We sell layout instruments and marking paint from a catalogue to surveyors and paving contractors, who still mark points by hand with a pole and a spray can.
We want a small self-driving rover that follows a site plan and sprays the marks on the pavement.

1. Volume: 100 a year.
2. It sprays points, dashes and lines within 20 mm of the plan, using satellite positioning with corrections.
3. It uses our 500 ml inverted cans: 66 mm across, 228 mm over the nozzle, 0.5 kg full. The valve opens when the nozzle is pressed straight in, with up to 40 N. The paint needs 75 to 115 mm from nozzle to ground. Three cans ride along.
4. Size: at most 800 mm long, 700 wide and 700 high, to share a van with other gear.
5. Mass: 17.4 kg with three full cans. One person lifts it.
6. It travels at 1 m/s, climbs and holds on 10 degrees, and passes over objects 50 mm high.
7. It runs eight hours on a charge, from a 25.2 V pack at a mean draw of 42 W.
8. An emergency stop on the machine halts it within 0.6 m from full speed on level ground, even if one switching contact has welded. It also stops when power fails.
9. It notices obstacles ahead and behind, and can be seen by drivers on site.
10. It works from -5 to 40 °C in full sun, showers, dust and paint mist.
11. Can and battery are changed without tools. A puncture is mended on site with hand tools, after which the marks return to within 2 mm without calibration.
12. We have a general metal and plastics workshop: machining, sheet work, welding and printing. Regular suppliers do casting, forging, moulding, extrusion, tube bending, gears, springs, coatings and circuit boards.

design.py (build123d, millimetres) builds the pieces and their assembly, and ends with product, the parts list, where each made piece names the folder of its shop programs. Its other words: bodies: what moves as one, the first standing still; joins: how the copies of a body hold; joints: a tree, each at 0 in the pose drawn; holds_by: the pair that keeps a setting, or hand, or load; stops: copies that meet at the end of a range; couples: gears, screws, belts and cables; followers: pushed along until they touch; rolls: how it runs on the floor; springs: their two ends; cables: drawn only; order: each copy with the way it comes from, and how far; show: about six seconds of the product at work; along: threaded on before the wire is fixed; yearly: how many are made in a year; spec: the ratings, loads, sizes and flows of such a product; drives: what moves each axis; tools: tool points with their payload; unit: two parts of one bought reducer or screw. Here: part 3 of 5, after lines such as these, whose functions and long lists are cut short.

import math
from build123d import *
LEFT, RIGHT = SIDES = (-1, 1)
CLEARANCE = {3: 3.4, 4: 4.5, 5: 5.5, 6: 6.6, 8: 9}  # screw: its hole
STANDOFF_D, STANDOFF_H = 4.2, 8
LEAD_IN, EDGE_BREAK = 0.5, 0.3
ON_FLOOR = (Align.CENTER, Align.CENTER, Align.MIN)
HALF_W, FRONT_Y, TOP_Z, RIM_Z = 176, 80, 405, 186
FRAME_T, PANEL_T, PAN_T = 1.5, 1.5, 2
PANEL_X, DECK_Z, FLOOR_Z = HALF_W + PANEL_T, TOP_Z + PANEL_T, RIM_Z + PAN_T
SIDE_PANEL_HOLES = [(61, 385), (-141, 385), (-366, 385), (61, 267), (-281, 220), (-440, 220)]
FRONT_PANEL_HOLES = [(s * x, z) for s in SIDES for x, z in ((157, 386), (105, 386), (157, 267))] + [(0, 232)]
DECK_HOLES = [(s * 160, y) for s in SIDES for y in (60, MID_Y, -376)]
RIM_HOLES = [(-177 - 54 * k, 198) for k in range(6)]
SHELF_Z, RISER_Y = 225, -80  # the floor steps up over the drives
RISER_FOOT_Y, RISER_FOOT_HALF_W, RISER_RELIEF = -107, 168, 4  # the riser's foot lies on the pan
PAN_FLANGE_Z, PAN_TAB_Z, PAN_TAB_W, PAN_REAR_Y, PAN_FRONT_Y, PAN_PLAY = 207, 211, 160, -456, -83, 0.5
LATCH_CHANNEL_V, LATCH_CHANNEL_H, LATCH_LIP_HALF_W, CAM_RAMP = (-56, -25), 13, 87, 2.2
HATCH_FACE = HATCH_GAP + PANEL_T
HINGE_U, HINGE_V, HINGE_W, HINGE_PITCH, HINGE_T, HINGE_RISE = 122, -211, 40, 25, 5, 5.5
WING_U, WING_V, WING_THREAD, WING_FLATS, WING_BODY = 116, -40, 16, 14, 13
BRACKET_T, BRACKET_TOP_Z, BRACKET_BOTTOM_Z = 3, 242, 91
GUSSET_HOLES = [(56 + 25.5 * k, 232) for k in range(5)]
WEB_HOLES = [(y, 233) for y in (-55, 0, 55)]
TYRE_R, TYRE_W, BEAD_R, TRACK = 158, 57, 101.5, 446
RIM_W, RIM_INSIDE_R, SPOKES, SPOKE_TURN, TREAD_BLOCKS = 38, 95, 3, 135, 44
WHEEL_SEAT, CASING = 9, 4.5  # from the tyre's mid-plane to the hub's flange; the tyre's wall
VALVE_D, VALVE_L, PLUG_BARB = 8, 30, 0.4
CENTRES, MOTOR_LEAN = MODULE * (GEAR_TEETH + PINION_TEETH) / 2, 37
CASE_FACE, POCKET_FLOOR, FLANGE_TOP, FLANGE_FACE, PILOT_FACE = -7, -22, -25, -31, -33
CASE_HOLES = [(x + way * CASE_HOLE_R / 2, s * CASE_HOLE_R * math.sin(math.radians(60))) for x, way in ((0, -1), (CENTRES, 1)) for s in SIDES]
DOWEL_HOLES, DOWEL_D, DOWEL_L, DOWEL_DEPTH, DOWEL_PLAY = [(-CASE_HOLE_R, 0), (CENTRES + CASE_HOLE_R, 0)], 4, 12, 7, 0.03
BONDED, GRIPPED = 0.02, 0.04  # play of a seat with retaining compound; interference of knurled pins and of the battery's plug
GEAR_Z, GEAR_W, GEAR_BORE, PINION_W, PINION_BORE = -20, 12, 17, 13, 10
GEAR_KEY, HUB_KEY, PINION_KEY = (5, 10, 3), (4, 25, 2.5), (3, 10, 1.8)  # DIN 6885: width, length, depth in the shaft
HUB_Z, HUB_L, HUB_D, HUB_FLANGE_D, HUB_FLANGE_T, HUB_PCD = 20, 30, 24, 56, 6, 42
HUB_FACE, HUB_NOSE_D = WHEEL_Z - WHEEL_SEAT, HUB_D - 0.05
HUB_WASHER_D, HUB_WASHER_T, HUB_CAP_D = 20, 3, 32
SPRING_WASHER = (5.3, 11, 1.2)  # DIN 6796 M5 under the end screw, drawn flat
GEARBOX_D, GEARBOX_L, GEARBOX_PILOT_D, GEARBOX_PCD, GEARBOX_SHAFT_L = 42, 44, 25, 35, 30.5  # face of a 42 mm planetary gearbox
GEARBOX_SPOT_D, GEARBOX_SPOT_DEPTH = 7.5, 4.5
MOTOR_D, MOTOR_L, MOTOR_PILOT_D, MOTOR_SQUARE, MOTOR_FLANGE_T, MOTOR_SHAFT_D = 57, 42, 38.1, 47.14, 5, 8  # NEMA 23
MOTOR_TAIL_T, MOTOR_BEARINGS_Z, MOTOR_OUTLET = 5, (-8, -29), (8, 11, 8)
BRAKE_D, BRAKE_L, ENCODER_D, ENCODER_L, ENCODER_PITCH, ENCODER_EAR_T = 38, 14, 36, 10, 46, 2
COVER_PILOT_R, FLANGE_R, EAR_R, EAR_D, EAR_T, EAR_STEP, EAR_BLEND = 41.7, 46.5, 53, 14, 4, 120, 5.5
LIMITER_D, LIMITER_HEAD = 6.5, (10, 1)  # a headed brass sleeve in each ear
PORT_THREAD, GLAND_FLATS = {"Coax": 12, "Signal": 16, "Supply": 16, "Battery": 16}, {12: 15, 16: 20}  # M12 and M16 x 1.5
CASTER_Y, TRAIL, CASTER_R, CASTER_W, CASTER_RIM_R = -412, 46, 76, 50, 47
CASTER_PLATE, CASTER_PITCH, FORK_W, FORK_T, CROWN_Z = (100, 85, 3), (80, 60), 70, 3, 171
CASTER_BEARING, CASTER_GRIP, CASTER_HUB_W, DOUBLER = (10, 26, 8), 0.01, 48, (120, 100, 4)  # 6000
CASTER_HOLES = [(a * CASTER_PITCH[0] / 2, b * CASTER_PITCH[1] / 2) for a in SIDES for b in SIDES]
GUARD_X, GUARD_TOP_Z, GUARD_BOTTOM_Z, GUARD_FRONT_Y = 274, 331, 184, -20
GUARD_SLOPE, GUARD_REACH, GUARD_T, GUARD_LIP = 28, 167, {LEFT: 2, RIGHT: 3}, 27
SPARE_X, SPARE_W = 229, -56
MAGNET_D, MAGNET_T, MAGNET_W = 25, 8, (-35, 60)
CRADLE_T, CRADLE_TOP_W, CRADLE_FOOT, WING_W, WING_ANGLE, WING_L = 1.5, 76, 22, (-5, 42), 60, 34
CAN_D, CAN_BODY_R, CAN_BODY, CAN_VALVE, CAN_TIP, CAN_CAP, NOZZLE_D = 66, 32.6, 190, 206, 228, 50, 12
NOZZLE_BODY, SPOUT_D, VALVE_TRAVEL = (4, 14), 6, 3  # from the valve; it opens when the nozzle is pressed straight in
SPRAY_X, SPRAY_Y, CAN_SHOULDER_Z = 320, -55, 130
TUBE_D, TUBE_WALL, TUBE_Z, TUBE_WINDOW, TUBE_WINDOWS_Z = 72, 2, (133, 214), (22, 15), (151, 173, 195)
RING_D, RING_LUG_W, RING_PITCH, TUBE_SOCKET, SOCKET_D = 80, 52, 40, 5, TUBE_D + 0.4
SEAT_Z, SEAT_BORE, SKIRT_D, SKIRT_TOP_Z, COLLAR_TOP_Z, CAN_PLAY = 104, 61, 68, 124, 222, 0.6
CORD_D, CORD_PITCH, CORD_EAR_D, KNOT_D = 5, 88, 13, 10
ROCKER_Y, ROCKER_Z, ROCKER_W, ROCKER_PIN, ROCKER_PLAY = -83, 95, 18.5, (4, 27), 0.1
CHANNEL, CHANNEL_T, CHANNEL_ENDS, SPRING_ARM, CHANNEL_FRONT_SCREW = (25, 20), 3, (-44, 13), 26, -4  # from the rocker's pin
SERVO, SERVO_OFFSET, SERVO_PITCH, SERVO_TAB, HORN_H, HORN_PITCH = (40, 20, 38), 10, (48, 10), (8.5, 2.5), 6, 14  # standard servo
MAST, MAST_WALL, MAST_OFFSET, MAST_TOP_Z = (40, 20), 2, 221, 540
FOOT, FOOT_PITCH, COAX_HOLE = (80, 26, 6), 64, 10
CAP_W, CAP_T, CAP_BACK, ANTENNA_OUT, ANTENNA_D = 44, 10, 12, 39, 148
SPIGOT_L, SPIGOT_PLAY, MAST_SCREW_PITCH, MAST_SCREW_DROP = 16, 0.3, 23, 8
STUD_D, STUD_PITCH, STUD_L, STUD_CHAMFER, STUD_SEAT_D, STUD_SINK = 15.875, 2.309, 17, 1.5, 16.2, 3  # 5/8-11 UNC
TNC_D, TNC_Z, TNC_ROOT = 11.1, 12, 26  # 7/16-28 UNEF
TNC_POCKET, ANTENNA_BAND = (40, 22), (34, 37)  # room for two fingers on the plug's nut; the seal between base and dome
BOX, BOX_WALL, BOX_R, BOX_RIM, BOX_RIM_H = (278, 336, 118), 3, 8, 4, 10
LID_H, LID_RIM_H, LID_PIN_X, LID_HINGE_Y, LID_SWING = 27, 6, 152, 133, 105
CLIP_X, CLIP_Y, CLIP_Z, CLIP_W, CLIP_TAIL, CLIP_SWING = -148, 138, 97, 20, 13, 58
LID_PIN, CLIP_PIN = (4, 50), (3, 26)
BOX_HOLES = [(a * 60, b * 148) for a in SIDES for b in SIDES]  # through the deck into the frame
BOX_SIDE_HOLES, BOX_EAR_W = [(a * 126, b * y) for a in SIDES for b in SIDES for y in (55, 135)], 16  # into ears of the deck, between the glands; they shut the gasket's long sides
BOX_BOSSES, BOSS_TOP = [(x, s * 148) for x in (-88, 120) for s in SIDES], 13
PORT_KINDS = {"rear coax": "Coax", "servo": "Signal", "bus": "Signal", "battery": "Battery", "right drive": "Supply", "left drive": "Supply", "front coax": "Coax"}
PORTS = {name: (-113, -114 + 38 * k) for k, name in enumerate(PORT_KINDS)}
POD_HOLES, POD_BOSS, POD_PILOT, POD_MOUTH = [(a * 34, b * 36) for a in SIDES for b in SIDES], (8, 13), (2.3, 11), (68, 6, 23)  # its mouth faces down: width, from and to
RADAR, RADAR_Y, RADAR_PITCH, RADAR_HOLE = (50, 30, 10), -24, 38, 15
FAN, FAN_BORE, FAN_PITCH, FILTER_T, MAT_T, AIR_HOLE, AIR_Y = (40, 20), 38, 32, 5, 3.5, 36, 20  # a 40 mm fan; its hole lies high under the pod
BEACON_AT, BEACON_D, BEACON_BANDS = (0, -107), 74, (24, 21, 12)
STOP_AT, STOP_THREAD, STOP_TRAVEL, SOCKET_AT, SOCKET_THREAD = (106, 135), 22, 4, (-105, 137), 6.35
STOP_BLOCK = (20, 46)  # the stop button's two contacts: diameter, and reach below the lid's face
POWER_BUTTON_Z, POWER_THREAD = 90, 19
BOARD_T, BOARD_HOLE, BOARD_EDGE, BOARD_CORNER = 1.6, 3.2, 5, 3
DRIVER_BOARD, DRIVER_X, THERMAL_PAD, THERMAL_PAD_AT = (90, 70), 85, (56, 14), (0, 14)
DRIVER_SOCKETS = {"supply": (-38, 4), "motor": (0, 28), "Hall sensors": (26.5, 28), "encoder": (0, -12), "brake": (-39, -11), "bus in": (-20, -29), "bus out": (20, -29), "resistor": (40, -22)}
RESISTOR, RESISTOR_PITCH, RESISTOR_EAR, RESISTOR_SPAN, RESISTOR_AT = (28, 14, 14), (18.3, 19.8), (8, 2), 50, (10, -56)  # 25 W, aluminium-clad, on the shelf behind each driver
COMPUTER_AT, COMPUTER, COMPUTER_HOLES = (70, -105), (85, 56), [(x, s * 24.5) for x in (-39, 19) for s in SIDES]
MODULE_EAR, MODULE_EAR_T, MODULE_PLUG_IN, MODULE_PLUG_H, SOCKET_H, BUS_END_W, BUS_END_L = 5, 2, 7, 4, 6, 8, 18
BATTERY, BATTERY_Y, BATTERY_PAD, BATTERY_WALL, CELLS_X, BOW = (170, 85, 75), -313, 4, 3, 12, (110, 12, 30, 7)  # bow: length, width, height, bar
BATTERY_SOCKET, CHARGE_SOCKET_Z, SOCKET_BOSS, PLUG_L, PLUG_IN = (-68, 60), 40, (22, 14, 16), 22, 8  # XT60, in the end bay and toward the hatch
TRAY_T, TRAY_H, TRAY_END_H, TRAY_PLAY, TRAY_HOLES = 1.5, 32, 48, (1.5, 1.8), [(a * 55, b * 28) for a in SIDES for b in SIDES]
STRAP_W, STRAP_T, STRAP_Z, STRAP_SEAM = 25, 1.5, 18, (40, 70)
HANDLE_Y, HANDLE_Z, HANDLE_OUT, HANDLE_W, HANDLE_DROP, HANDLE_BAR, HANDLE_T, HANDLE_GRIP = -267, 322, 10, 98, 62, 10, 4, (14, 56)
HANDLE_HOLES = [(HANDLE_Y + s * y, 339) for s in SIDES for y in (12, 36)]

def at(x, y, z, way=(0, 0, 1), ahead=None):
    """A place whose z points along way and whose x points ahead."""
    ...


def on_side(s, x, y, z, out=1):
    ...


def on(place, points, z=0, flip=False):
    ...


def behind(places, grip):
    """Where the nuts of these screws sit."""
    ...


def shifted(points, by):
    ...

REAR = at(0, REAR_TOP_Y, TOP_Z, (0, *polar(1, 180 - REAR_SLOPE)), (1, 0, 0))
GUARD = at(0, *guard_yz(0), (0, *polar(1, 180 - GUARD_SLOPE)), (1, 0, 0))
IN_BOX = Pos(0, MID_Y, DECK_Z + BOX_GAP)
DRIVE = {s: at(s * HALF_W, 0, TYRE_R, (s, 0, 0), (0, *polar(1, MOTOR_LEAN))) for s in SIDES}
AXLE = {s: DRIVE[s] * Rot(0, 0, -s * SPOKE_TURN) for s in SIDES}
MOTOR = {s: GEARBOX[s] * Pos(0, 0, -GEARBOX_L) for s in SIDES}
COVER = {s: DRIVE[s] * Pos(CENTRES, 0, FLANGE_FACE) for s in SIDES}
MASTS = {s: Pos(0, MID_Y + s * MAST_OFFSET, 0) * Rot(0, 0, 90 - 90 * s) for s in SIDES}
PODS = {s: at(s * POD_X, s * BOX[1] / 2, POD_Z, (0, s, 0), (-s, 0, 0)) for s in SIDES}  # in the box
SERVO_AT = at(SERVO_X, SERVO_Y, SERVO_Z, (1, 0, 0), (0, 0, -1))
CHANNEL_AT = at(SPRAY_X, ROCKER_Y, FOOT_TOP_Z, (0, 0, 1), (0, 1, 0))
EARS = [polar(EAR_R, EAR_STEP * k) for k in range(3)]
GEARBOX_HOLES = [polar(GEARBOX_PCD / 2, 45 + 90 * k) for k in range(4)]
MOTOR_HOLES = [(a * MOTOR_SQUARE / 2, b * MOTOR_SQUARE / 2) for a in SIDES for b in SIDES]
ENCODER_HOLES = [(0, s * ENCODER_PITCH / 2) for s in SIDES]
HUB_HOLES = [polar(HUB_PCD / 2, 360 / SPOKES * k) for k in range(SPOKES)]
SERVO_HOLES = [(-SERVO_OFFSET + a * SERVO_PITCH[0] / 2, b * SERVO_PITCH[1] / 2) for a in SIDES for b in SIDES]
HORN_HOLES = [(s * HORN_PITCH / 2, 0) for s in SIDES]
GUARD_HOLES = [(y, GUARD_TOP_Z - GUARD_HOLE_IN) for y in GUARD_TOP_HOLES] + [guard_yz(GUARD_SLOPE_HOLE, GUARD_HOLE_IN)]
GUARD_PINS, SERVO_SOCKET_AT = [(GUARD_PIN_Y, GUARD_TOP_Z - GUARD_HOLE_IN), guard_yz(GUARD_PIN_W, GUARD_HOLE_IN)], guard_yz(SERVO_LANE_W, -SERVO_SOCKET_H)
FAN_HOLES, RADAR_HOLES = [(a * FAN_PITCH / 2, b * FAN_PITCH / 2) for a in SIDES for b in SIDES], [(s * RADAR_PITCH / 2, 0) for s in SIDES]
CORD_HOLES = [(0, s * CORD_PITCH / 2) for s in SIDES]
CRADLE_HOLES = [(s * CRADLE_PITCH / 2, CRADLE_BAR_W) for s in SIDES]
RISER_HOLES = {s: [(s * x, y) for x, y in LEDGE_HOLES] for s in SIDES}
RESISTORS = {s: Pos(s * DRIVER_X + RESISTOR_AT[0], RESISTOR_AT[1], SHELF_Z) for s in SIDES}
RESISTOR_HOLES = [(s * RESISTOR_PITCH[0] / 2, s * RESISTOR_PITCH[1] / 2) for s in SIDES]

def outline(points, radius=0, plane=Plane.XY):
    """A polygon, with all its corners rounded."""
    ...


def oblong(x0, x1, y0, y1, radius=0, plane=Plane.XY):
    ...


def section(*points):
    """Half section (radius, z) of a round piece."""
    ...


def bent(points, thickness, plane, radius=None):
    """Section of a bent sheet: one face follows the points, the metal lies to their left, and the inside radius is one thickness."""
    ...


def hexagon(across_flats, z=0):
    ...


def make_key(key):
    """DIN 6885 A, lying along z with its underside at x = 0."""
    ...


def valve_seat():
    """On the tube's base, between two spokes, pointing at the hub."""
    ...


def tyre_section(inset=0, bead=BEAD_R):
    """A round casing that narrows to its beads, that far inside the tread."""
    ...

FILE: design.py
def make_tyre():
    """Four grooves run round it; the shoulders are cut into staggered blocks."""
    with BuildPart() as tyre:
        with BuildSketch(Plane.XZ):
            add(tyre_section())
            add(tyre_section(CASING), mode=Mode.SUBTRACT)
            with Locations((TYRE_R - TYRE_W / 2, 0)), Locations(*[Rot(0, 0, a) * Pos(TYRE_W / 2, 0) for a in (-36, -12, 12, 36)]):
                Rectangle(4, 2.5, mode=Mode.SUBTRACT)
        revolve()
        shoulders = [Rot(0, 0, s * 90 / TREAD_BLOCKS) * Pos(TYRE_R - TYRE_W / 2, 0, 0) * Rot(0, -s * 44, 0) * Pos(TYRE_W / 2, 0, 0) for s in SIDES]
        with PolarLocations(0, TREAD_BLOCKS), Locations(*shoulders):
            Box(6, 4, 30, mode=Mode.SUBTRACT)
    return tyre.part


def make_inner_tube():
    with BuildPart() as tube:
        with BuildSketch(Plane.XZ):
            add(tyre_section(CASING))
            add(tyre_section(CASING + 1.2, BEAD_R + 1.2), mode=Mode.SUBTRACT)
        revolve()
        with Locations(valve_seat()):
            Cylinder(VALVE_D / 2, VALVE_L, align=ON_FLOOR)
    return tube.part


def make_hub_cap():
    """A plug in the rim's centre; its face lies at z = 0."""
    r = HUB_CAP_D / 2
    with BuildPart() as cap:
        revolve(section((0, 0), (r - 1, 0), (r, -1), (r, -6.2), (r + PLUG_BARB, -6.2), (r, -8.8), (r, -10), (r - 1.5, -10), (r - 1.5, -2), (0, -2)))
    return cap.part


def make_caster_plate():
    """Plate, upper race, kingpin and lower cup, riveted into one."""
    under = RIM_Z - CASTER_PLATE[2]
    with BuildPart() as plate:
        with BuildSketch(Plane.XY.offset(under)):
            RectangleRounded(*CASTER_PLATE[:2], 8)
            with Locations(*CASTER_HOLES):
                Circle(CLEARANCE[8] / 2, mode=Mode.SUBTRACT)
        extrude(amount=CASTER_PLATE[2])
        race, cup = CROWN_Z + 6, CROWN_Z - FORK_T - 4
        revolve(section((0, under), (27, under), (31, race), (31, CROWN_Z + 1), (29, CROWN_Z + 1), (29, race), (7, race), (7, cup), (19, cup), (19, cup + 3), (21, cup + 3), (21, cup - 3), (9, cup - 3), (7, cup - 5), (0, cup - 5)))
    return plate.part


def make_ball_race(ball, circle):
    """A row of balls in its cage"""
    with BuildPart() as race:
        revolve(section((circle / 2 - 1, -0.5), (circle / 2 + 1, -0.5), (circle / 2 + 1, 0.5), (circle / 2 - 1, 0.5)))
        with PolarLocations(circle / 2, 16):
            Sphere(ball / 2)
    return race.part


def make_caster_fork():
    half = FORK_W / 2
    with BuildPart() as fork:
        extrude(bent([(half, CASTER_R - 15), (half, CROWN_Z), (-half, CROWN_Z), (-half, CASTER_R - 15)], FORK_T, Plane.XZ), 2 * TRAIL, both=True)
        with BuildSketch(Plane.YZ) as side:
            add(outline([(31, CROWN_Z), (31, CROWN_Z - 22), (9 - TRAIL, CASTER_R - 13), (-16 - TRAIL, CASTER_R - 13), (-33, CROWN_Z - 14), (-33, CROWN_Z)]))
            fillet(side.vertices().group_by(Axis.Y)[0], 11)
            with Locations((-TRAIL, CASTER_R)):
                Circle(CASTER_BEARING[0] / 2 + 0.1, mode=Mode.SUBTRACT)
        extrude(amount=half, both=True, mode=Mode.INTERSECT)
        with Locations((0, 0, CROWN_Z)):
            Hole(7.1, FORK_T)
    return fork.part


def make_caster_hub():
    half, seat, land = CASTER_HUB_W / 2, (CASTER_BEARING[1] - CASTER_GRIP) / 2, CASTER_HUB_W / 2 - CASTER_BEARING[2]
    side = [(seat - 2, land), (seat, land), (seat, half), (17, half), (19, 8), (CASTER_RIM_R - 8, 5), (CASTER_RIM_R - 3, 19), (CASTER_RIM_R + 3, 19), (CASTER_RIM_R + 3, 17), (CASTER_RIM_R, 17)]
    with BuildPart() as hub:
        revolve(section(*side, *[(r, -z) for r, z in side[::-1]]))
    return hub.part


def make_caster_tyre():
    half, heel = CASTER_W / 2, CASTER_RIM_R + 3.5
    with BuildPart() as tyre:
        with BuildSketch(Plane.XZ) as casing:
            add(outline([(CASTER_RIM_R, -17), (heel, -17), (heel, -21), (heel + 7, -half), (CASTER_R, -half), (CASTER_R, half), (heel + 7, half), (heel, 21), (heel, 17), (CASTER_RIM_R, 17)]))
            fillet(casing.vertices().group_by(Axis.X)[-1], 16)
            with Locations(*[(CASTER_R, s * 8) for s in SIDES]):
                Rectangle(5, 2.5, mode=Mode.SUBTRACT)
        revolve()
        with PolarLocations(CASTER_R, 30, start_angle=6):
            Box(6, 3.5, 16, mode=Mode.SUBTRACT)
        for s in SIDES:
            with PolarLocations(CASTER_R, 30), Locations(Pos(-1, 0, s * 17) * Rot(0, -s * 33, 0)):
                Box(9, 3.5, 22, mode=Mode.SUBTRACT)
    return tyre.part


# ---------------------------------------------------------------- gearbox, motor, brake and encoder

def motor_flange(z):
    with BuildSketch(Plane.XY.offset(z)) as sketch:
        Rectangle(MOTOR_D + 0.4, MOTOR_D + 0.4)
        Circle(38, mode=Mode.INTERSECT)
    return sketch.sketch


def make_gearbox_housing():
    """Ring gear and flanges; the output face lies at z = 0."""
    pilot = MOTOR_PILOT_D / 2 + 0.02
    with BuildPart() as housing:
        revolve(section((0, 2), (GEARBOX_PILOT_D / 2 - 0.02, 2), (GEARBOX_PILOT_D / 2 - 0.02, 0), (GEARBOX_D / 2, 0), (GEARBOX_D / 2, -GEARBOX_L), (0, -GEARBOX_L)))
        extrude(motor_flange(-GEARBOX_L), 8)
        revolve(section((0, 2), (6.03, 2), (6.03, -12), (17, -12), (17, 2 - GEARBOX_L), (pilot, 2 - GEARBOX_L), (pilot, -GEARBOX_L), (0, -GEARBOX_L)), mode=Mode.SUBTRACT)
        with Locations(*GEARBOX_HOLES, *on(Pos(0, 0, -GEARBOX_L), MOTOR_HOLES)):
            Hole(4 / 2, 9)
    return housing.part


def make_gearbox_output():
    """Keyed shaft, carrier and planets."""
    shoulder, r = GEAR_Z + GEAR_W - PINION_W - PILOT_FACE, (PINION_BORE - BONDED) / 2
    with BuildPart() as output:
        revolve(section((0, GEARBOX_SHAFT_L), (r - LEAD_IN, GEARBOX_SHAFT_L), (r, GEARBOX_SHAFT_L - LEAD_IN), (r, shoulder), (6, shoulder), (6, -12.2), (16, -12.2), (16, -18), (0, -18)))
        with Locations((0, 0, -18)), PolarLocations(11.4, 3):
            Cylinder(5.2, 20, align=(Align.CENTER, Align.CENTER, Align.MAX))
        with Locations((r - PINION_KEY[2], 0, shoulder + 6)):
            add(make_key(PINION_KEY))
    return output.part


def make_motor_housing():
    """The mounting face lies at z = 0; a tube carries bearings and stator, and the leads leave a lug at the tail."""
    r, seat, tail, tube = MOTOR_D / 2, 11, MOTOR_TAIL_T - MOTOR_L, MOTOR_BEARINGS_Z[1]
    with BuildPart() as housing:
        revolve(section((0, 1.6), (MOTOR_PILOT_D / 2, 1.6), (MOTOR_PILOT_D / 2, 0), (r, 0), (r, 1 - MOTOR_L), (r - 1, -MOTOR_L), (0, -MOTOR_L)))
        extrude(motor_flange(0), -MOTOR_FLANGE_T)
        extrude(oblong(-r - MOTOR_OUTLET[0], 0, -MOTOR_OUTLET[1] / 2, MOTOR_OUTLET[1] / 2, 2, Plane.XY.offset(-MOTOR_L)), MOTOR_OUTLET[2], dir=(0, 0, 1))
        revolve(section((0, 1.6), (5, 1.6), (5, -1), (seat, -1), (seat, tube), (seat + 2, tube), (seat + 2, -MOTOR_FLANGE_T), (r - 2, -MOTOR_FLANGE_T), (r - 2, tail), (5, tail), (5, -MOTOR_L), (0, -MOTOR_L)), mode=Mode.SUBTRACT)
        with Locations(*MOTOR_HOLES):
            Hole(CLEARANCE[4] / 2, MOTOR_FLANGE_T)
        with Locations(*on(Pos(0, 0, -MOTOR_L), ENCODER_HOLES)):
            Hole(3 / 2, MOTOR_TAIL_T)
    return housing.part


def make_motor_stator():
    """Laminated core with twelve coils."""
    with BuildPart() as stator:
        with Locations((0, 0, -20)):
            Cylinder(22.5, 14)
            with PolarLocations(18, 12):
                Box(6, 6.5, 20)
            Hole(13)
    return stator.part


def make_motor_rotor():
    """Its bell of magnets runs round the stator."""
    r, end = MOTOR_SHAFT_D / 2, 2 - MOTOR_L - BRAKE_L - ENCODER_L
    with BuildPart() as rotor:
        revolve(section((0, 20), (r, 20), (r, -33), (23, -33), (23, -12), (25.5, -12), (25.5, -35), (r, -35), (r, end), (0, end)))
    return rotor.part


def make_brake():
    """It lies on the motor's tail at z = 0. Springs clamp the disc whenever the coil is dead."""
    with BuildPart() as brake:
        with BuildSketch():
            Circle(BRAKE_D / 2)
            SlotCenterToCenter(ENCODER_PITCH, 8, rotation=90)
        extrude(amount=BRAKE_L)
        revolve(section((0, 0), (7, 0), (7, 1.5), (16, 1.5), (16, 4.5), (7, 4.5), (7, BRAKE_L), (0, BRAKE_L)), mode=Mode.SUBTRACT)
        with Locations(*ENCODER_HOLES):
            Hole(CLEARANCE[3] / 2)
    return brake.part


def make_brake_disc():
    r = (MOTOR_SHAFT_D + BONDED) / 2
    with BuildPart() as disc:
        revolve(section((r, 1.6), (15.5, 1.6), (15.5, 4.4), (6.5, 4.4), (6.5, 9), (r, 9)))
    return disc.part


def make_encoder():
    """It lies on the brake at z = 0."""
    with BuildPart() as encoder:
        Cylinder(ENCODER_D / 2, ENCODER_L, align=ON_FLOOR)
        with BuildSketch():
            SlotCenterToCenter(ENCODER_PITCH, 9, rotation=90)
        extrude(amount=ENCODER_EAR_T)
        revolve(section((0, 0), (7, 0), (7, 2), (15, 2), (15, ENCODER_L - 1.5), (0, ENCODER_L - 1.5)), mode=Mode.SUBTRACT)
        with Locations(*ENCODER_HOLES):
            Hole(CLEARANCE[3] / 2)
    return encoder.part


def make_encoder_disc():
    r = (MOTOR_SHAFT_D + BONDED) / 2
    with BuildPart() as disc:
        revolve(section((r, 1), (6, 1), (6, 4), (14, 4), (14, 5), (6, 5), (6, 7), (r, 7)))
    return disc.part


# ---------------------------------------------------------------- hatch fittings and handle

def make_hinge_leaf(moving):
    """The pin lies along x; the moving leaf points to +y."""
    way, top, knuckle = 1 if moving else -1, HINGE_T - HINGE_RISE, HINGE_W / 2
    with BuildPart() as leaf:
        extrude(oblong(-HINGE_W / 2, HINGE_W / 2, way * 6, way * HINGE_W / 2, 3, Plane.XY.offset(-HINGE_RISE)), HINGE_T, dir=(0, 0, 1))
        with BuildSketch(Plane.YZ) as joint:
            Circle(5)
            add(outline([(way * 2, -HINGE_RISE), (way * 9, -HINGE_RISE), (way * 9, top), (0, top)]))
            if moving:
                Circle(2.05, mode=Mode.SUBTRACT)
        extrude(amount=knuckle / 2 - 0.2 if moving else HINGE_W / 2, both=True)
        if not moving:
            Box(knuckle, 12, 12, mode=Mode.SUBTRACT)
            Cylinder(2, HINGE_W, rotation=(0, 90, 0))
        with Locations(*[(s * HINGE_PITCH / 2, way * HINGE_PITCH / 2, top) for s in SIDES]):
            CounterSinkHole(CLEARANCE[4] / 2, 4.5, counter_sink_angle=90)
    return leaf.part


def make_latch_housing():
    """Its flange lies on the hatch at z = 0; a lug at its tail stops the cam after a quarter turn."""
    with BuildPart() as housing:
        with BuildSketch():
            Circle(WING_THREAD / 2)
            Rectangle(WING_FLATS, 2 * WING_THREAD, mode=Mode.INTERSECT)
        extrude(amount=-WING_BODY - 3)
        extrude(oblong(-4, 9, -4, 9, plane=Plane.XY.offset(-WING_BODY)), -3, mode=Mode.SUBTRACT)
        revolve(section((0, 0), (11, 0), (11, 1.5), (9.5, 3), (0, 3)))
        revolve(section((0, 3), (4.55, 3), (4.55, -WING_BODY), (5.8, -WING_BODY), (5.8, -WING_BODY - 3), (0, -WING_BODY - 3)), mode=Mode.SUBTRACT)
    return housing.part


def make_latch_wing():
    with BuildPart() as wing:
        extrude(outline([(-8, 4), (8, 4), (19, 11), (17, 22), (-17, 22), (-19, 11)], 3, Plane.YZ), 2.5, both=True)
        revolve(section((0, -WING_BODY - 0.1), (4.5, -WING_BODY - 0.1), (4.5, 3.1), (9.5, 3.1), (9, 10), (5, 15), (0, 15)))
        with Locations((0, 0, -WING_BODY - 1.5)):
            Box(6, 6, 3)
        with Locations((0, 0, -WING_BODY - 3)):
            Hole(4 / 2, 9)
    return wing.part


def make_latch_cam():
    """It reaches up behind the frame, and its ramps draw the hatch onto its gasket"""
    bottom, grip = -WING_BODY - 3.1, -HATCH_FACE - FRAME_T
    with BuildPart() as cam:
        extrude(outline([(0, bottom), (14, bottom), (22, grip - 3), (29, grip - 3), (29, grip - CAM_RAMP), (22.5, grip), (20.5, grip), (12.5, bottom + 3), (0, bottom + 3)], plane=Plane.YZ), 4, both=True)
        for s in SIDES:
            extrude(outline([(s * 0.5, grip), (s * 4, grip - CAM_RAMP), (s * 4, grip)], plane=Plane.XZ), 30, both=True, mode=Mode.SUBTRACT)
        with Locations((0, 0, bottom)):
            Cylinder(5.6, 3, align=ON_FLOOR)
            Box(6.1, 6.1, 8, mode=Mode.SUBTRACT)
    return cam.part


def make_handle_plate():
    """Its x is the rover's y, its y the height; the bail's axis lies at y = 0."""
    half, up, bar = HANDLE_W / 2, HANDLE_HOLES[0][1] - HANDLE_Z, HANDLE_BAR / 2
    with BuildPart() as plate:
        extrude(oblong(-half - 6, half + 6, -9, up + 7, 4), HANDLE_T)
        with Locations((0, 0, HANDLE_OUT)):
            Cylinder(bar + 2.5, HANDLE_W - 30, rotation=(0, 90, 0))
        for s in SIDES:  # the bail stops under these buttresses
            extrude(outline([(bar, 0), (up + 3, 0), (up + 3, HANDLE_T), (bar + 5, HANDLE_OUT + 13), (bar, HANDLE_OUT + 13)], plane=Plane.YZ.offset(s * half)), bar - 1, both=True)
        with Locations((0, 0, HANDLE_OUT)):
            Cylinder(bar + 0.1, HANDLE_W - 20, rotation=(0, 90, 0), mode=Mode.SUBTRACT)
        with Locations(*[(y - HANDLE_Y, up) for y, _ in HANDLE_HOLES]):
            Hole(CLEARANCE[4] / 2)
    return plate.part


def make_handle_bail():
    half = HANDLE_W / 2
    with BuildPart() as bail:
        with BuildLine() as path:
            Polyline((-half, 0), (half, 0), (half, -HANDLE_DROP), (-half, -HANDLE_DROP), close=True)
            fillet(path.vertices().group_by(Axis.Y)[0], 18)
            fillet(path.vertices().group_by(Axis.Y)[-1], 8)
        with BuildSketch(Plane.YZ):
            Circle(HANDLE_BAR / 2)
        sweep()
        with Locations((0, -HANDLE_DROP)):
            Cylinder(HANDLE_GRIP[0] / 2, HANDLE_GRIP[1], rotation=(0, 90, 0))
    return bail.part


# ---------------------------------------------------------------- box and what is mounted on it

def box_outline(z, grow=0):
    with BuildSketch(Plane.XY.offset(z)) as sketch:
        RectangleRounded(BOX[0] + 2 * grow, BOX[1] + 2 * grow, BOX_R + grow)
    return sketch.sketch


def lid_knuckle(root, y, moving=False):
    """Section of a knuckle round the lid's pin, grown from the root's points; the lid's has a heel that meets the rim."""
    pin = (LID_PIN_X, BOX[2])
    with BuildSketch(Plane.XZ.offset(-y)) as sketch:
        add(outline(root))
        with Locations(pin):
            Circle(5)
            if moving:
                rim = BOX[0] / 2 + BOX_RIM - LID_PIN_X
                with Locations(Rot(0, 0, LID_SWING)):
                    add(outline([(rim, -8), (2, -3.5), (-2, 2), (rim, -5)]))
                Circle(LID_PIN[0] / 2 + 0.1, mode=Mode.SUBTRACT)
    return sketch.sketch


def make_box():
    """A stock enclosure; its maker cuts the openings for glands, buttons, radars and air."""
    wall, high, rim = BOX[0] / 2, BOX[2], BOX[0] / 2 + BOX_RIM
    with BuildPart() as box:
        extrude(box_outline(0), high)
        fillet(box.edges().group_by(Axis.Z)[0], 3)
        extrude(box_outline(high, BOX_RIM), -BOX_RIM_H)
        extrude(box_outline(BOX_WALL, -BOX_WALL), high, mode=Mode.SUBTRACT)
        with BuildSketch(Plane.XY.offset(high)):
            add(box_outline(0, 2))
            add(box_outline(0, -1.5), mode=Mode.SUBTRACT)
        extrude(amount=-2, mode=Mode.SUBTRACT)
        for s in SIDES:
            for a in SIDES:
                extrude(lid_knuckle([(wall, high - 16), (LID_PIN_X + 2, high - 4), (LID_PIN_X, high - 0.5), (rim, high - 0.5), (rim, high - BOX_RIM_H), (wall, high - BOX_RIM_H)], s * LID_HINGE_Y + a * 20), 6, both=True)
                rib = [(-wall, CLIP_Z - 20), (CLIP_X - 4, CLIP_Z - 4), (CLIP_X - 4, high - 1), (-rim, high - 1), (-rim, high - BOX_RIM_H), (-wall, high - BOX_RIM_H)]
                extrude(outline(rib, plane=Plane.XZ.offset(-s * CLIP_Y - a * (CLIP_W / 2 + 1.7))), 1.5, both=True)
        for place, pin in (((LID_PIN_X, 0, high), LID_PIN), ((CLIP_X, 0, CLIP_Z), CLIP_PIN)):
            with Locations(at(*place, (0, 1, 0))):
                Hole((pin[0] - GRIPPED) / 2, BOX[1])
        extrude(oblong(-rim - 10, -rim, -15, 15, plane=Plane.XY.offset(high - 1)), -3)  # padlock tab
        with Locations(*BOX_BOSSES):
            Cylinder(5, BOSS_TOP, align=ON_FLOOR)
        with Locations(*on(Pos(0, 0, BOSS_TOP), BOX_BOSSES)):
            Hole(4 / 2, BOSS_TOP - BOX_WALL)
        for places, d in ((on(Pos(), BOX_HOLES + BOX_SIDE_HOLES), CLEARANCE[5]), *[(on(Pos(), [PORTS[name]]), PORT_THREAD[kind] + 0.3) for name, kind in PORT_KINDS.items()],
                          ([at(wall, 0, POWER_BUTTON_Z, (1, 0, 0))], POWER_THREAD + 0.2),
                          ([p for pod in PODS.values() for p in on(pod, POD_HOLES + shifted(RADAR_HOLES, (0, RADAR_Y)) + shifted(FAN_HOLES, (0, AIR_Y)))], CLEARANCE[3]),
                          ([pod * Pos(0, RADAR_Y) for pod in PODS.values()], RADAR_HOLE), ([pod * Pos(0, AIR_Y) for pod in PODS.values()], AIR_HOLE)):
            with Locations(*places):
                Hole(d / 2, BOX_WALL + 1)
    return box.part


def make_lid():
    low, top, rim = BOX[2], BOX[2] + LID_H, BOX[0] / 2 + BOX_RIM
    with BuildPart() as lid:
        extrude(box_outline(low, -0.5), LID_H)
        fillet(lid.edges().group_by(Axis.Z)[-1], 3)
        extrude(box_outline(low, BOX_RIM), LID_RIM_H)
        chamfer(lid.faces().filter_by(Plane.XY).sort_by(Axis.Z)[1].outer_wire().edges(), 1.5)
        extrude(box_outline(low, -BOX_WALL), LID_H - BOX_WALL, mode=Mode.SUBTRACT)
        for s in SIDES:
            extrude(lid_knuckle([(rim - 5, low + 0.5), (LID_PIN_X, low + 0.5), (LID_PIN_X + 2, low + 4), (rim - 5, low + 16)], s * LID_HINGE_Y, moving=True), 13.7, both=True)
            extrude(oblong(CLIP_X - 2, 3 - rim, s * CLIP_Y - CLIP_W / 2, s * CLIP_Y + CLIP_W / 2, plane=Plane.XY.offset(low)), LID_RIM_H)
        extrude(oblong(-rim - 10, -rim, -15, 15, plane=Plane.XY.offset(low + 0.5)), 3)  # padlock tab
        for place, d in ((BEACON_AT, 16.2), (STOP_AT, STOP_THREAD + 0.3), (SOCKET_AT, SOCKET_THREAD + 0.15)):
            with Locations((*place, top)):
                Hole(d / 2, BOX_WALL + 1)
    return lid.part


def make_lid_gasket():
    """At its free height"""
    with BuildPart() as gasket:
        extrude(box_outline(BOX[2] - 2, 1.75), 2.8)
        extrude(box_outline(BOX[2] - 2, -1.25), 2.8, mode=Mode.SUBTRACT)
    return gasket.part


def make_lid_clip():
    """A toggle latch, drawn as one lever that hooks over the lid past centre"""
    hook, back = BOX[2] + LID_RIM_H - CLIP_Z, -6
    with BuildPart() as clip:
        extrude(bent([(6, hook + 3.5), (2.5, hook + 1.5), (back, hook + 1.5), (back, -CLIP_TAIL)], 1.5, Plane.XZ), CLIP_W / 2, both=True)
        for s in SIDES:
            extrude(outline([(back + 1, -8), (3.5, -3), (3.5, 4), (back + 1, 18)], plane=Plane.XZ.offset(s * (CLIP_W / 2 - 0.75))), 0.75, both=True)
        Cylinder(CLIP_PIN[0] / 2 + 0.05, 2 * CLIP_W, rotation=(90, 0, 0), mode=Mode.SUBTRACT)
    return clip.part


def make_antenna_base():
    """It stands on the mast's cap at z = 0, with its TNC socket toward -y."""
    r, rim = ANTENNA_D / 2, ANTENNA_BAND[0]
    with BuildPart() as base:
        revolve(section((0, 0), (21, 0), (34, 15), (46, 26), (r - 4, rim - 2), (r - 1, rim), (r - 7, rim), (44, 30), (0, 30)))
        Hole(STUD_D / 2, STUD_L + 2)
        extrude(oblong(-TNC_POCKET[0] / 2, TNC_POCKET[0] / 2, -TNC_Z, TNC_POCKET[1], 6, Plane.XZ.offset(TNC_ROOT)), r, dir=(0, -1, 0), mode=Mode.SUBTRACT)
        with Locations(at(0, -TNC_ROOT, TNC_Z, (0, -1, 0))):
            Cylinder(TNC_D / 2, 8, align=ON_FLOOR)
    return base.part


def make_antenna_band():
    """The rubber seal and bumper between base and dome."""
    r = ANTENNA_D / 2
    with BuildPart() as band:
        with BuildSketch(Plane.XZ) as profile:
            add(oblong(r - 7, r, *ANTENNA_BAND))
            fillet(profile.vertices().group_by(Axis.X)[-1], 1)
        revolve()
    return band.part


def make_antenna_dome():
    r = ANTENNA_D / 2 - 1
    with BuildPart() as dome:
        with BuildSketch(Plane.XZ):
            with BuildLine():
                for inset in (0, 2):
                    Line((r - inset, ANTENNA_BAND[1]), (r - 1 - inset, 43 - inset / 2))
                    TangentArc((0, 64 - inset), (r - 1 - inset, 43 - inset / 2), tangent=(1, 0))
                Line((r, ANTENNA_BAND[1]), (r - 2, ANTENNA_BAND[1]))
                Line((0, 64), (0, 62))
            make_face()
        revolve()
    return dome.part


def make_antenna_element():
    """Amplifier can, ground plane and stacked patches"""
    with BuildPart() as element:
        revolve(section((0, 30), (30, 30), (30, 38), (58, 38), (58, 39.6), (42, 39.6), (42, 45), (32, 45), (32, 50), (0, 50)))
    return element.part


def make_coax_plug():
    """A right-angle TNC plug; its z points away from the socket's root."""
    leg = ANTENNA_OUT - TNC_ROOT
    with BuildPart() as plug:
        revolve(section((TNC_D / 2, 0), (7, 0), (7, 9), (5.5, 10), (5.5, leg + 5), (0, leg + 5), (0, 8.5), (TNC_D / 2, 8.5)))
        with Locations(at(0, 0, leg, (1, 0, 0))):
            Cylinder(3, 9, align=ON_FLOOR)
    return plug.part


def make_beacon_base():
    r, high = BEACON_D / 2, BEACON_BANDS[0]
    with BuildPart() as base:
        revolve(section((4, -14), (8, -14), (8, 0), (r - 2, 0), (r, 2), (r, high), (r - 4, high), (r - 4, 4), (14, 4), (14, high), (4, high)))
    return base.part


def make_beacon_lamp():
    """A ring of amber LEDs between two reflectors."""
    low, high = BEACON_BANDS[0], sum(BEACON_BANDS[:2])
    with BuildPart() as lamp:
        revolve(section((0, low), (31, low), (31, low + 2), (16, low + 8), (14, high - 2), (20, high), (0, high)))
    return lamp.part


def make_beacon_cap():
    r, high = BEACON_D / 2, BEACON_BANDS[2]
    with BuildPart() as cap:
        revolve(section((0, 0), (r, 0), (r, high - 4), (r - 3, high - 2), (0, high)))
    return cap.part


def make_stop_switch():
    """Barrel and contact block; the lid's face lies at z = 0."""
    r, block, deep = STOP_THREAD / 2, STOP_BLOCK[0] / 2, STOP_BLOCK[1]
    with BuildPart() as switch:
        revolve(section((0, -deep), (block, -deep), (block, -16), (r, -16), (r, 1.5), (13, 1.5), (13, 7), (6.05, 7), (6.05, -8), (0, -8)))
    return switch.part


def make_stop_mushroom():
    low = 7 + STOP_TRAVEL
    with BuildPart() as head:
        revolve(section((0, STOP_TRAVEL - 8), (6, STOP_TRAVEL - 8), (6, low), (11, low), (15.5, low + 5), (15.5, low + 8), (13, low + 9.5), (0, low + 10)))
    return head.part


def make_power_button():
    r = POWER_THREAD / 2
    with BuildPart() as button:
        revolve(section((0, -30), (8, -30), (8, -20), (r, -20), (r, 0), (11, 0), (11, 1.5), (9.5, 3), (7.5, 3), (7.5, 2), (7, 2), (7, 3.5), (0, 3.5)))
    return button.part


def make_radio_socket():
    """A sealed SMA bulkhead socket, put through the lid from below. It takes a whip when corrections come from a local base."""
    with BuildPart() as socket:
        revolve(section((0, -BOX_WALL - 9), (2, -BOX_WALL - 9), (2, -BOX_WALL), (SOCKET_THREAD / 2, -BOX_WALL), (SOCKET_THREAD / 2, 9), (2.3, 9), (2.3, 7), (0, 7)))
        extrude(hexagon(8, -BOX_WALL), -2)
    return socket.part


def make_radar():
    """It lies on the box's wall at z = 0, with its patches outward"""
    with BuildPart() as radar:
        extrude(oblong(-RADAR[0] / 2, RADAR[0] / 2, -RADAR[1] / 2, RADAR[1] / 2, 4), RADAR[2])
        with Locations((0, 0, RADAR[2])), GridLocations(9, 9, 4, 2):
            Box(5, 5, 0.8)
        with Locations(*RADAR_HOLES):
            Hole(3 / 2, 7)
    return radar.part


def fan_frame(size, depth):
    with BuildPart() as frame:
        with BuildSketch():
            RectangleRounded(size, size, 3)
            Circle((size - FAN[0] + FAN_BORE) / 2, mode=Mode.SUBTRACT)
        extrude(amount=depth)
    return frame.part


def make_fan(size=FAN[0], depth=FAN[1]):
    """It blows along +z. Frame, struts, hub and blades are drawn as one"""
    with BuildPart() as fan:
        add(fan_frame(size, depth))
        with Locations((0, 0, depth)):
            Cylinder(size / 4, depth - 1, align=(Align.CENTER, Align.CENTER, Align.MAX))
        with Locations((0, 0, depth - 1)), PolarLocations(0, 2, angular_range=180):
            Box(size - 1, 2, 1, align=ON_FLOOR)
        with PolarLocations(size / 3 - 1, 7), Locations(Pos(0, 0, depth / 2) * Rot(35, 0, 0)):
            Box(size / 4, 0.8, depth / 2)
        with Locations(*FAN_HOLES):
            Hole(CLEARANCE[3] / 2)
    return fan.part


def make_air_filter():
    """A finger guard that holds the mat"""
    with BuildPart() as guard:
        add(fan_frame(FAN[0], FILTER_T))
        with Locations((0, 0, MAT_T)), GridLocations(7, 0, 4, 1):
            Box(1.5, FAN[0] - 1, FILTER_T - MAT_T, align=ON_FLOOR)
        with Locations(*FAN_HOLES):
            Hole(CLEARANCE[3] / 2)
    return guard.part


def make_filter_mat():
    """Open-cell foam; it stops dust, paint mist and splashes"""
    with BuildPart() as mat:
        Cylinder(FAN_BORE / 2, MAT_T, align=ON_FLOOR)
    return mat.part


def make_resistor():
    """It takes the braking energy that the battery can't"""
    (length, width, high), (ear, thick) = RESISTOR, RESISTOR_EAR
    with BuildPart() as resistor:
        Box(length, width, high, align=ON_FLOOR)
        chamfer(resistor.edges().filter_by(Axis.X).group_by(Axis.Z)[-1], 3)
        with Locations((0, 0, high / 2)):
            Cylinder(1.2, RESISTOR_SPAN, rotation=(0, 90, 0))
        with Locations(*RESISTOR_HOLES):
            Box(ear, ear, thick, align=ON_FLOOR)
            Hole(BOARD_HOLE / 2)
    return resistor.part


def make_module(size):
    """A cased module with two ears and a plug on top at each corner"""
    with BuildPart() as module:
        extrude(oblong(-size[0] / 2, size[0] / 2, -size[1] / 2, size[1] / 2, 3), size[2])
        chamfer(module.edges().group_by(Axis.Z)[-1], 1)
        with BuildSketch():
            SlotCenterToCenter(size[0] + 2 * MODULE_EAR, 10)
        extrude(amount=MODULE_EAR_T)
        with Locations((0, 0, size[2])), GridLocations(size[0] - 2 * MODULE_PLUG_IN, size[1] - 2 * MODULE_PLUG_IN, 2, 2):
            Cylinder(4, MODULE_PLUG_H, align=ON_FLOOR)
        with GridLocations(size[0] + 2 * MODULE_EAR, 0, 2, 1):
            Hole(CLEARANCE[3] / 2)
    return module.part


def make_computer():
    """A single-board computer with its fan-cooled heat sink, header and sockets"""
    with BuildPart() as computer:
        extrude(oblong(-COMPUTER[0] / 2, COMPUTER[0] / 2, -COMPUTER[1] / 2, COMPUTER[1] / 2, 3), BOARD_T)
        with Locations((0, 0, BOARD_T)):
            with Locations((34, 0)), GridLocations(0, 18, 1, 3):
                Box(19, 15, 15, align=ON_FLOOR)
            with Locations((-10, 24.5)):
                Box(50, 5, 8.5, align=ON_FLOOR)
            with Locations((-12, -2)):
                Box(44, 38, 4, align=ON_FLOOR)
                with GridLocations(4.2, 0, 11, 1):
                    Box(1.2, 38, 12, align=ON_FLOOR)
                with Locations((0, 0, 12)):
                    add(make_fan(30, 7))
        with Locations(*COMPUTER_HOLES):
            Hole(2.75 / 2)
    return computer.part


def make_corner_sealant():
    """Fills the relief between a front corner of the pan and the riser, and keeps the tyre's spray out"""
    with BuildPart() as bead:
        Box(HALF_W - FRAME_T - RISER_FOOT_HALF_W, RISER_Y - PAN_FRONT_Y, PAN_T + RISER_RELIEF, align=ON_FLOOR)
    return bead.part


def make_bus_terminator():
    """A resistor moulded onto its lead, with an adhesive base"""
    with BuildPart() as terminator:
        Box(BUS_END_W, BUS_END_W, BUS_END_L, align=ON_FLOOR)
        Hole(3 / 2)
    return terminator.part


def make_thermal_pad():
    """Between a driver's bridges and the shelf, at its free thickness"""
    with BuildPart() as pad:
        Box(*THERMAL_PAD, 8, align=ON_FLOOR)
    return pad.part


# ---------------------------------------------------------------- battery, servo and cans

def battery_socket(z=BATTERY_SOCKET[1]):
    return at(BATTERY_SOCKET[0], -BATTERY[1] / 2, z, (0, -1, 0), (1, 0, 0))


def make_battery():
    """Its case, with a carrying bow; the keyed outlet and the charging socket face the hatch"""
    length, width, high, bar = BOW
    with BuildPart() as battery:
        Box(*BATTERY, align=ON_FLOOR)
        fillet(battery.edges(), 3)
        with Locations((0, 0, 2)):
            Box(BATTERY[0] - 2 * BATTERY_WALL, BATTERY[1] - 2 * BATTERY_WALL, BATTERY[2] - 4, align=ON_FLOOR, mode=Mode.SUBTRACT)
        extrude(bent([(length / 2, BATTERY[2]), (length / 2, BATTERY[2] + high), (-length / 2, BATTERY[2] + high), (-length / 2, BATTERY[2])], bar, Plane.XZ), width / 2, both=True)
        with Locations(battery_socket(), battery_socket(CHARGE_SOCKET_Z)):
            Box(*SOCKET_BOSS, align=(Align.CENTER, Align.CENTER, Align.MAX))
        extrude(battery_socket() * plug_section(), PLUG_IN, dir=(0, 1, 0), mode=Mode.SUBTRACT)
        with Locations(battery_socket(CHARGE_SOCKET_Z)):  # for a 5.5 x 2.5 barrel plug
            Hole(6 / 2, SOCKET_BOSS[2] + 1)
    return battery.part

def make_cells():
    """Seven groups of four 18650 cells under the protection board"""
    with BuildPart() as cells:
        with Locations((CELLS_X, 0, 2)), GridLocations(19, 19, 7, 4):
            Cylinder(9.1, 65, align=ON_FLOOR)
        with Locations((CELLS_X, 0, 67)):
            Box(7 * 19, BATTERY[1] - 2 * BATTERY_WALL, 2, align=ON_FLOOR)
    return cells.part


def plug_section(tight=0):
    """XT60, keyed by two bevelled corners."""
    x, y = (16 + tight) / 2, (8 + tight) / 2
    return outline([(-x, -y), (5, -y), (x, -1.5), (x, 1.5), (5, y), (-x, y)])


def make_battery_plug():
    with BuildPart() as plug:
        extrude(Pos(0, 0, -PLUG_IN) * plug_section(GRIPPED), PLUG_L)
    return plug.part


def make_battery_strap():
    """Hook-and-loop webbing. Its front end is sewn round the tray's slot; it runs over the pack, out through the rear slot, and back onto itself for 120"""
    side, top = BATTERY[1] / 2, TRAY_T + BATTERY_PAD + BATTERY[2]
    wall, band = side + TRAY_PLAY[1] + TRAY_T, side + STRAP_T
    eye = [(band, STRAP_Z), (wall + STRAP_T, STRAP_Z), (wall + STRAP_T, TRAY_H + 1), (band + STRAP_T, STRAP_SEAM[0]), (band, STRAP_SEAM[0]), (wall, TRAY_H), (wall, STRAP_Z + STRAP_T), (band, STRAP_Z + STRAP_T)]
    with BuildPart() as strap:
        with BuildSketch(Plane.YZ):
            add(outline(eye))
            mirror(about=Plane.YZ)
            add(bent([(-side, STRAP_Z), (-side, top), (side, top), (side, STRAP_Z)], STRAP_T, Plane.XY, 3))
            add(oblong(band, band + STRAP_T, *STRAP_SEAM))
            add(bent([(-band, STRAP_SEAM[0]), (-band, top + STRAP_T), (side - 10, top + STRAP_T)], STRAP_T, Plane.XY, 3 + STRAP_T))
        extrude(amount=STRAP_W / 2, both=True)
    return strap.part


def make_servo():
    """The output leaves its top face at the origin."""
    length, width, high = SERVO
    with BuildPart() as servo:
        with BuildSketch():
            with Locations((-SERVO_OFFSET, 0)):
                RectangleRounded(length, width, 2.2)
        extrude(amount=-high)
        with Locations((-SERVO_OFFSET, 0, -SERVO_TAB[0] - SERVO_TAB[1])):
            Box(SERVO_PITCH[0] + 6, width - 2, SERVO_TAB[1], align=ON_FLOOR)
        Cylinder(6, 1.5, align=ON_FLOOR)
        Hole(3.03, 9)
        with Locations(*SERVO_HOLES):
            Hole(CLEARANCE[3] / 2)
    return servo.part


def make_servo_horn():
    with BuildPart() as horn:
        revolve(section((0, -8.9), (3, -8.9), (3, 1.7), (4.5, 1.7), (4.5, HORN_H - 3.5), (10, HORN_H - 3.5), (10, HORN_H), (0, HORN_H)))
        with Locations(*HORN_HOLES):
            Hole(3 / 2)
    return horn.part


def make_can():
    """It stands on its rim at z = 0."""
    r = CAN_D / 2
    with BuildPart() as can:
        with BuildSketch(Plane.XZ):
            with BuildLine():
                TangentArc((0, 12), (r - 3, 0), tangent=(1, 0))
                Polyline((r - 3, 0), (r, 0), (r, 3), (CAN_BODY_R, 3.5), (CAN_BODY_R, CAN_BODY - 3.5), (r, CAN_BODY - 3), (r, CAN_BODY), (r - 3, CAN_BODY))
                RadiusArc((r - 3, CAN_BODY), (16, CAN_VALVE - 1), -24)
                Polyline((16, CAN_VALVE - 1), (16, CAN_VALVE + 3), (12.7, CAN_VALVE + 3), (12.7, CAN_VALVE), (0, CAN_VALVE), (0, 12))
            make_face()
        revolve()
        chamber = CAN_VALVE - 3.5 - VALVE_TRAVEL
        revolve(section((0, CAN_VALVE), (1.85, CAN_VALVE), (1.85, CAN_VALVE - 2), (3, CAN_VALVE - 2), (3, chamber), (0, chamber)), mode=Mode.SUBTRACT)
    return can.part


def make_nozzle():
    """It slides with the valve's stem; the valve cup's floor lies at z = 0."""
    length, (back, shoulder), r = CAN_TIP - CAN_VALVE, NOZZLE_BODY, NOZZLE_D / 2
    with BuildPart() as nozzle:
        revolve(section((0, -3.5), (2.8, -3.5), (2.8, -2), (1.8, -2), (1.8, back), (r, back), (r, shoulder), (SPOUT_D / 2, shoulder), (SPOUT_D / 2, length), (1, length), (0.4, length - 3), (0, length - 3)))
    return nozzle.part


def make_can_cord():
    """Knotted under the collar's ears and stretched over the can's base, it holds the can on its seat with 70 N, against a valve's 40 N at most"""
    knot, top, rim = TUBE_Z[1] - TUBE_SOCKET - KNOT_D / 2 + 0.5, CAN_SHOULDER_Z + CAN_BODY + CORD_D / 2, (CAN_D + CORD_D) / 2
    half = [(CORD_PITCH / 2, knot), (CORD_PITCH / 2, COLLAR_TOP_Z + CORD_D), (rim, top)]
    with BuildPart() as cord:
        with BuildLine(Plane.YZ):
            FilletPolyline(*half, *[(-y, z) for y, z in half[::-1]], radius=0.8 * CORD_D)
        with BuildSketch(Plane.XY.offset(knot)):
            with Locations(CORD_HOLES[1]):
                Circle(CORD_D / 2)
        sweep()
        with Locations(*on(Pos(0, 0, knot), CORD_HOLES)):
            Sphere(KNOT_D / 2)
    return cord.part


def make_can_cap():
    """It snaps on the can's shoulder at z = 0, and a notch crosses its top. The right spare is next in use and has none."""
    r, floor = CAN_D / 2, CAN_TIP - CAN_BODY + 1
    with BuildPart() as cap:
        revolve(section((r - 3, 0), (r - 1, 0), (r - 3.5, CAN_CAP - 2), (r - 5.5, CAN_CAP), (0, CAN_CAP), (0, floor - 0.8), (8, floor - 0.8), (8, floor - 3), (r - 4.8, floor - 3)))
        extrude(outline([(-14, CAN_CAP + 1), (-3, floor), (3, floor), (14, CAN_CAP + 1)], plane=Plane.XZ), r, both=True, mode=Mode.SUBTRACT)
    return cap.part


# ---------------------------------------------------------------- where the small parts go

HARDWARE, PLACE = {}, {}


def fit(piece, places):
    """Notes copies of a small part at these places and gives their names."""
    have = HARDWARE.setdefault(piece, [])
    names = [f"{piece}-{len(have) + k + 1}" for k in range(len(places))]
    have += places
    PLACE.update(zip(names, places))
    return names


def inboard(points):
    """Places on the sprayer plate's inner face."""
    return [at(GUARD_X, y, z, (-1, 0, 0)) for y, z in points]


def clinched(screw, d, places, grip):
    """Screws, and the clinch nuts behind them."""
    return fit(screw, places), fit(f"Clinch nut M{d}", behind(places, grip))


NUMBER = {LEFT: 1, RIGHT: 2}  # of the copies that stand on each side, or at the rear and the front
NAME = {LEFT: "left", RIGHT: "right"}
FRONT = at(0, FRONT_Y, 0, (0, 1, 0), (-1, 0, 0))
SERVO_TABS = SERVO_AT * Pos(0, 0, -SERVO_TAB[0])
SPARES = {s: GUARD * Pos(s * SPARE_X, SPARE_W, CRADLE_T + MAGNET_T + CAN_BODY_R) * Rot(-90, 0, 0) for s in SIDES}
WORKING_CAN = at(SPRAY_X, SPRAY_Y, CAN_SHOULDER_Z + CAN_BODY, (0, 0, -1))
CASTER_AXLE = at(0, CASTER_Y - TRAIL, CASTER_R, (1, 0, 0))
HINGES = {s: REAR * Pos(s * HINGE_U, HINGE_V, HATCH_FACE + HINGE_RISE) for s in SIDES}
WINGS = {s: REAR * Pos(s * WING_U, WING_V, HATCH_FACE) for s in SIDES}
ANTENNAS = {s: MASTS[s] * Pos(0, ANTENNA_OUT, MAST_TOP_Z + CAP_T) for s in SIDES}
ON_BOX_END = {s: IN_BOX * PODS[s] for s in SIDES}
AIR_HOLES = {s: ON_BOX_END[s] * Pos(0, AIR_Y, -BOX_WALL) * Rot(180, 0, 0) for s in SIDES}  # on the inside of the wall; the fan stands at the front one
FILTERS = {s: AIR_HOLES[s] * Pos(0, 0, FAN[1] * (s == RIGHT)) for s in SIDES}
SERVO_PORT = on_side(RIGHT, PANEL_X, *SERVO_SOCKET_AT)
CLIPS = {s: IN_BOX * Pos(CLIP_X, s * CLIP_Y, CLIP_Z) for s in SIDES}
TRAY = Pos(0, BATTERY_Y, FLOOR_Z)
PACK = TRAY * Pos(0, 0, TRAY_T + BATTERY_PAD)
DRIVERS = {s: Pos(s * DRIVER_X, 0, SHELF_Z - FRAME_T + STANDOFF_H) for s in SIDES}
ON_STANDOFFS = IN_BOX * Pos(0, 0, BOSS_TOP + STANDOFF_H)
HANDLE = at(PANEL_X, HANDLE_Y, HANDLE_Z, (1, 0, 0), (0, 1, 0))
POWER_BUTTON = IN_BOX * at(BOX[0] / 2, 0, POWER_BUTTON_Z, (1, 0, 0))
ROCKER = at(SPRAY_X, ROCKER_Y, ROCKER_Z, (1, 0, 0), (0, 1, 0))
SPRING_SEAT = CHANNEL_AT * Pos(-SPRING_ARM, 0, CHANNEL_T)
BUS_END = at(DRIVER_X + DRIVER_BOARD[0] / 2 + 17, DRIVER_SOCKETS["bus out"][1], SHELF_Z + BUS_END_W / 2, (1, 0, 0), (0, 1, 0))

side_screws, side_nuts, web_screws, web_nuts, gusset_screws, gusset_nuts, riser_screws, riser_nuts, guard_screws, guard_nuts = ({} for _ in range(10))
magnets, magnet_screws, magnet_nuts, cradle_screws, cradle_nuts, case_screws, gearbox_screws, motor_screws, encoder_screws, cover_screws, dowels = ({} for _ in range(11))
hub_screws, end_screws, foot_screws, foot_nuts, cap_screws, stud_screws, pod_screws, radar_screws, cam_screws = ({} for _ in range(9))
limiters, end_washers, filter_screws, resistor_screws, resistor_nuts = ({} for _ in range(5))
for s in SIDES:
    side_screws[s], side_nuts[s] = clinched("Flange screw M6x10", 6, [on_side(s, PANEL_X, *p) for p in SIDE_PANEL_HOLES], PANEL_T + FRAME_T)
    web_screws[s], web_nuts[s] = clinched("Button screw M5x10", 5, [on_side(s, HALF_W + BRACKET_T, *p) for p in WEB_HOLES], BRACKET_T + FRAME_T)
    gusset_screws[s], gusset_nuts[s] = clinched("Button screw M5x10", 5, [at(s * x, FRONT_Y + BRACKET_T, z, (0, 1, 0)) for x, z in GUSSET_HOLES], BRACKET_T + FRAME_T)
    riser_screws[s], riser_nuts[s] = clinched("Button screw M5x10", 5, on(Pos(0, 0, RIM_Z - BRACKET_T), RISER_HOLES[s], flip=True), BRACKET_T + PAN_T + FRAME_T)
    guard_screws[s], guard_nuts[s] = clinched("Button screw M5x10", 5, [on_side(s, PANEL_X + GUARD_T[s], *p) for p in GUARD_HOLES], GUARD_T[s] + PANEL_T + FRAME_T)
    poles = on(GUARD, [(s * SPARE_X, w) for w in MAGNET_W], CRADLE_T + MAGNET_T)
    magnets[s] = fit("Pot magnet", poles)
    magnet_screws[s], magnet_nuts[s] = clinched("Countersunk screw M4x14", 4, [p * Pos(0, 0, -0.5) for p in poles], MAGNET_T + CRADLE_T + GUARD_T[s] - 0.5)
    cradle_screws[s], cradle_nuts[s] = clinched("Button screw M4x8", 4, on(GUARD * Pos(s * SPARE_X, 0), CRADLE_HOLES, CRADLE_T), CRADLE_T + GUARD_T[s])
    case_screws[s] = fit("Button screw M5x20", on(DRIVE[s], CASE_HOLES, BRACKET_T))
    dowels[s] = fit("Dowel 4x12", on(DRIVE[s], DOWEL_HOLES, CASE_FACE - DOWEL_DEPTH))
    gearbox_screws[s] = fit("Cap screw M4x12", on(DRIVE[s] * Pos(CENTRES, 0, 0), GEARBOX_HOLES, POCKET_FLOOR - GEARBOX_SPOT_DEPTH))
    motor_screws[s] = fit("Cap screw M4x12", on(MOTOR[s], MOTOR_HOLES, -MOTOR_FLANGE_T, True))
    encoder_screws[s] = fit("Button screw M3x20", on(MOTOR[s], ENCODER_HOLES, -MOTOR_L - BRAKE_L - ENCODER_EAR_T, True))
    limiters[s] = fit("Compression limiter", on(COVER[s], EARS, -EAR_T, True))
    cover_screws[s] = fit("Cap screw M4x12", on(COVER[s], EARS, -EAR_T - LIMITER_HEAD[1], True))
    hub_screws[s] = fit("Cap screw M5x16", on(AXLE[s], HUB_HOLES, HUB_FACE - HUB_FLANGE_T, True))
    end_washers[s] = fit("Spring washer M5", [AXLE[s] * Pos(0, 0, HUB_Z + HUB_L + HUB_WASHER_T)])
    end_screws[s] = fit("Button screw M5x16", [AXLE[s] * Pos(0, 0, HUB_Z + HUB_L + HUB_WASHER_T + SPRING_WASHER[2])])
    foot_screws[s], foot_nuts[s] = clinched("Button screw M5x12", 5, on(MASTS[s], [(a * FOOT_PITCH / 2, 0) for a in SIDES], DECK_Z + FOOT[2]), FOOT[2] + PANEL_T + FRAME_T)
    cap_screws[s] = fit("Button screw M4x10", [MASTS[s] * at(a * MAST_SCREW_PITCH / 2, -MAST[1] / 2, MAST_TOP_Z - MAST_SCREW_DROP, (0, -1, 0)) for a in SIDES])
    stud_screws[s] = fit("Cap screw M8x20", behind([ANTENNAS[s]], CAP_T))
    pod_screws[s] = fit("Tapping screw", on(ON_BOX_END[s], POD_HOLES, -BOX_WALL, True))
    radar_screws[s] = fit("Button screw M3x8", on(ON_BOX_END[s] * Pos(0, RADAR_Y), RADAR_HOLES, -BOX_WALL, True))
    filter_screws[s] = fit("Fan screw" if s == RIGHT else "Filter screw", on(FILTERS[s], FAN_HOLES, FILTER_T))
    resistor_screws[s], resistor_nuts[s] = clinched("Button screw M3x6", 3, on(RESISTORS[s], RESISTOR_HOLES, RESISTOR_EAR[1]), RESISTOR_EAR[1] + FRAME_T)
    cam_screws[s] = fit("Button screw M4x8", behind([WINGS[s]], WING_BODY + 3.1))
front_screws, front_nuts = clinched("Flange screw M6x10", 6, on(FRONT, FRONT_PANEL_HOLES, PANEL_T), PANEL_T + FRAME_T)
deck_screws, deck_nuts = clinched("Button screw M5x10", 5, on(Pos(0, 0, DECK_Z), DECK_HOLES), PANEL_T + FRAME_T)
rim_screws, rim_nuts = clinched("Button screw M4x8", 4, [on_side(s, HALF_W, *p) for s in SIDES for p in RIM_HOLES], FRAME_T + PAN_PLAY + PAN_T)
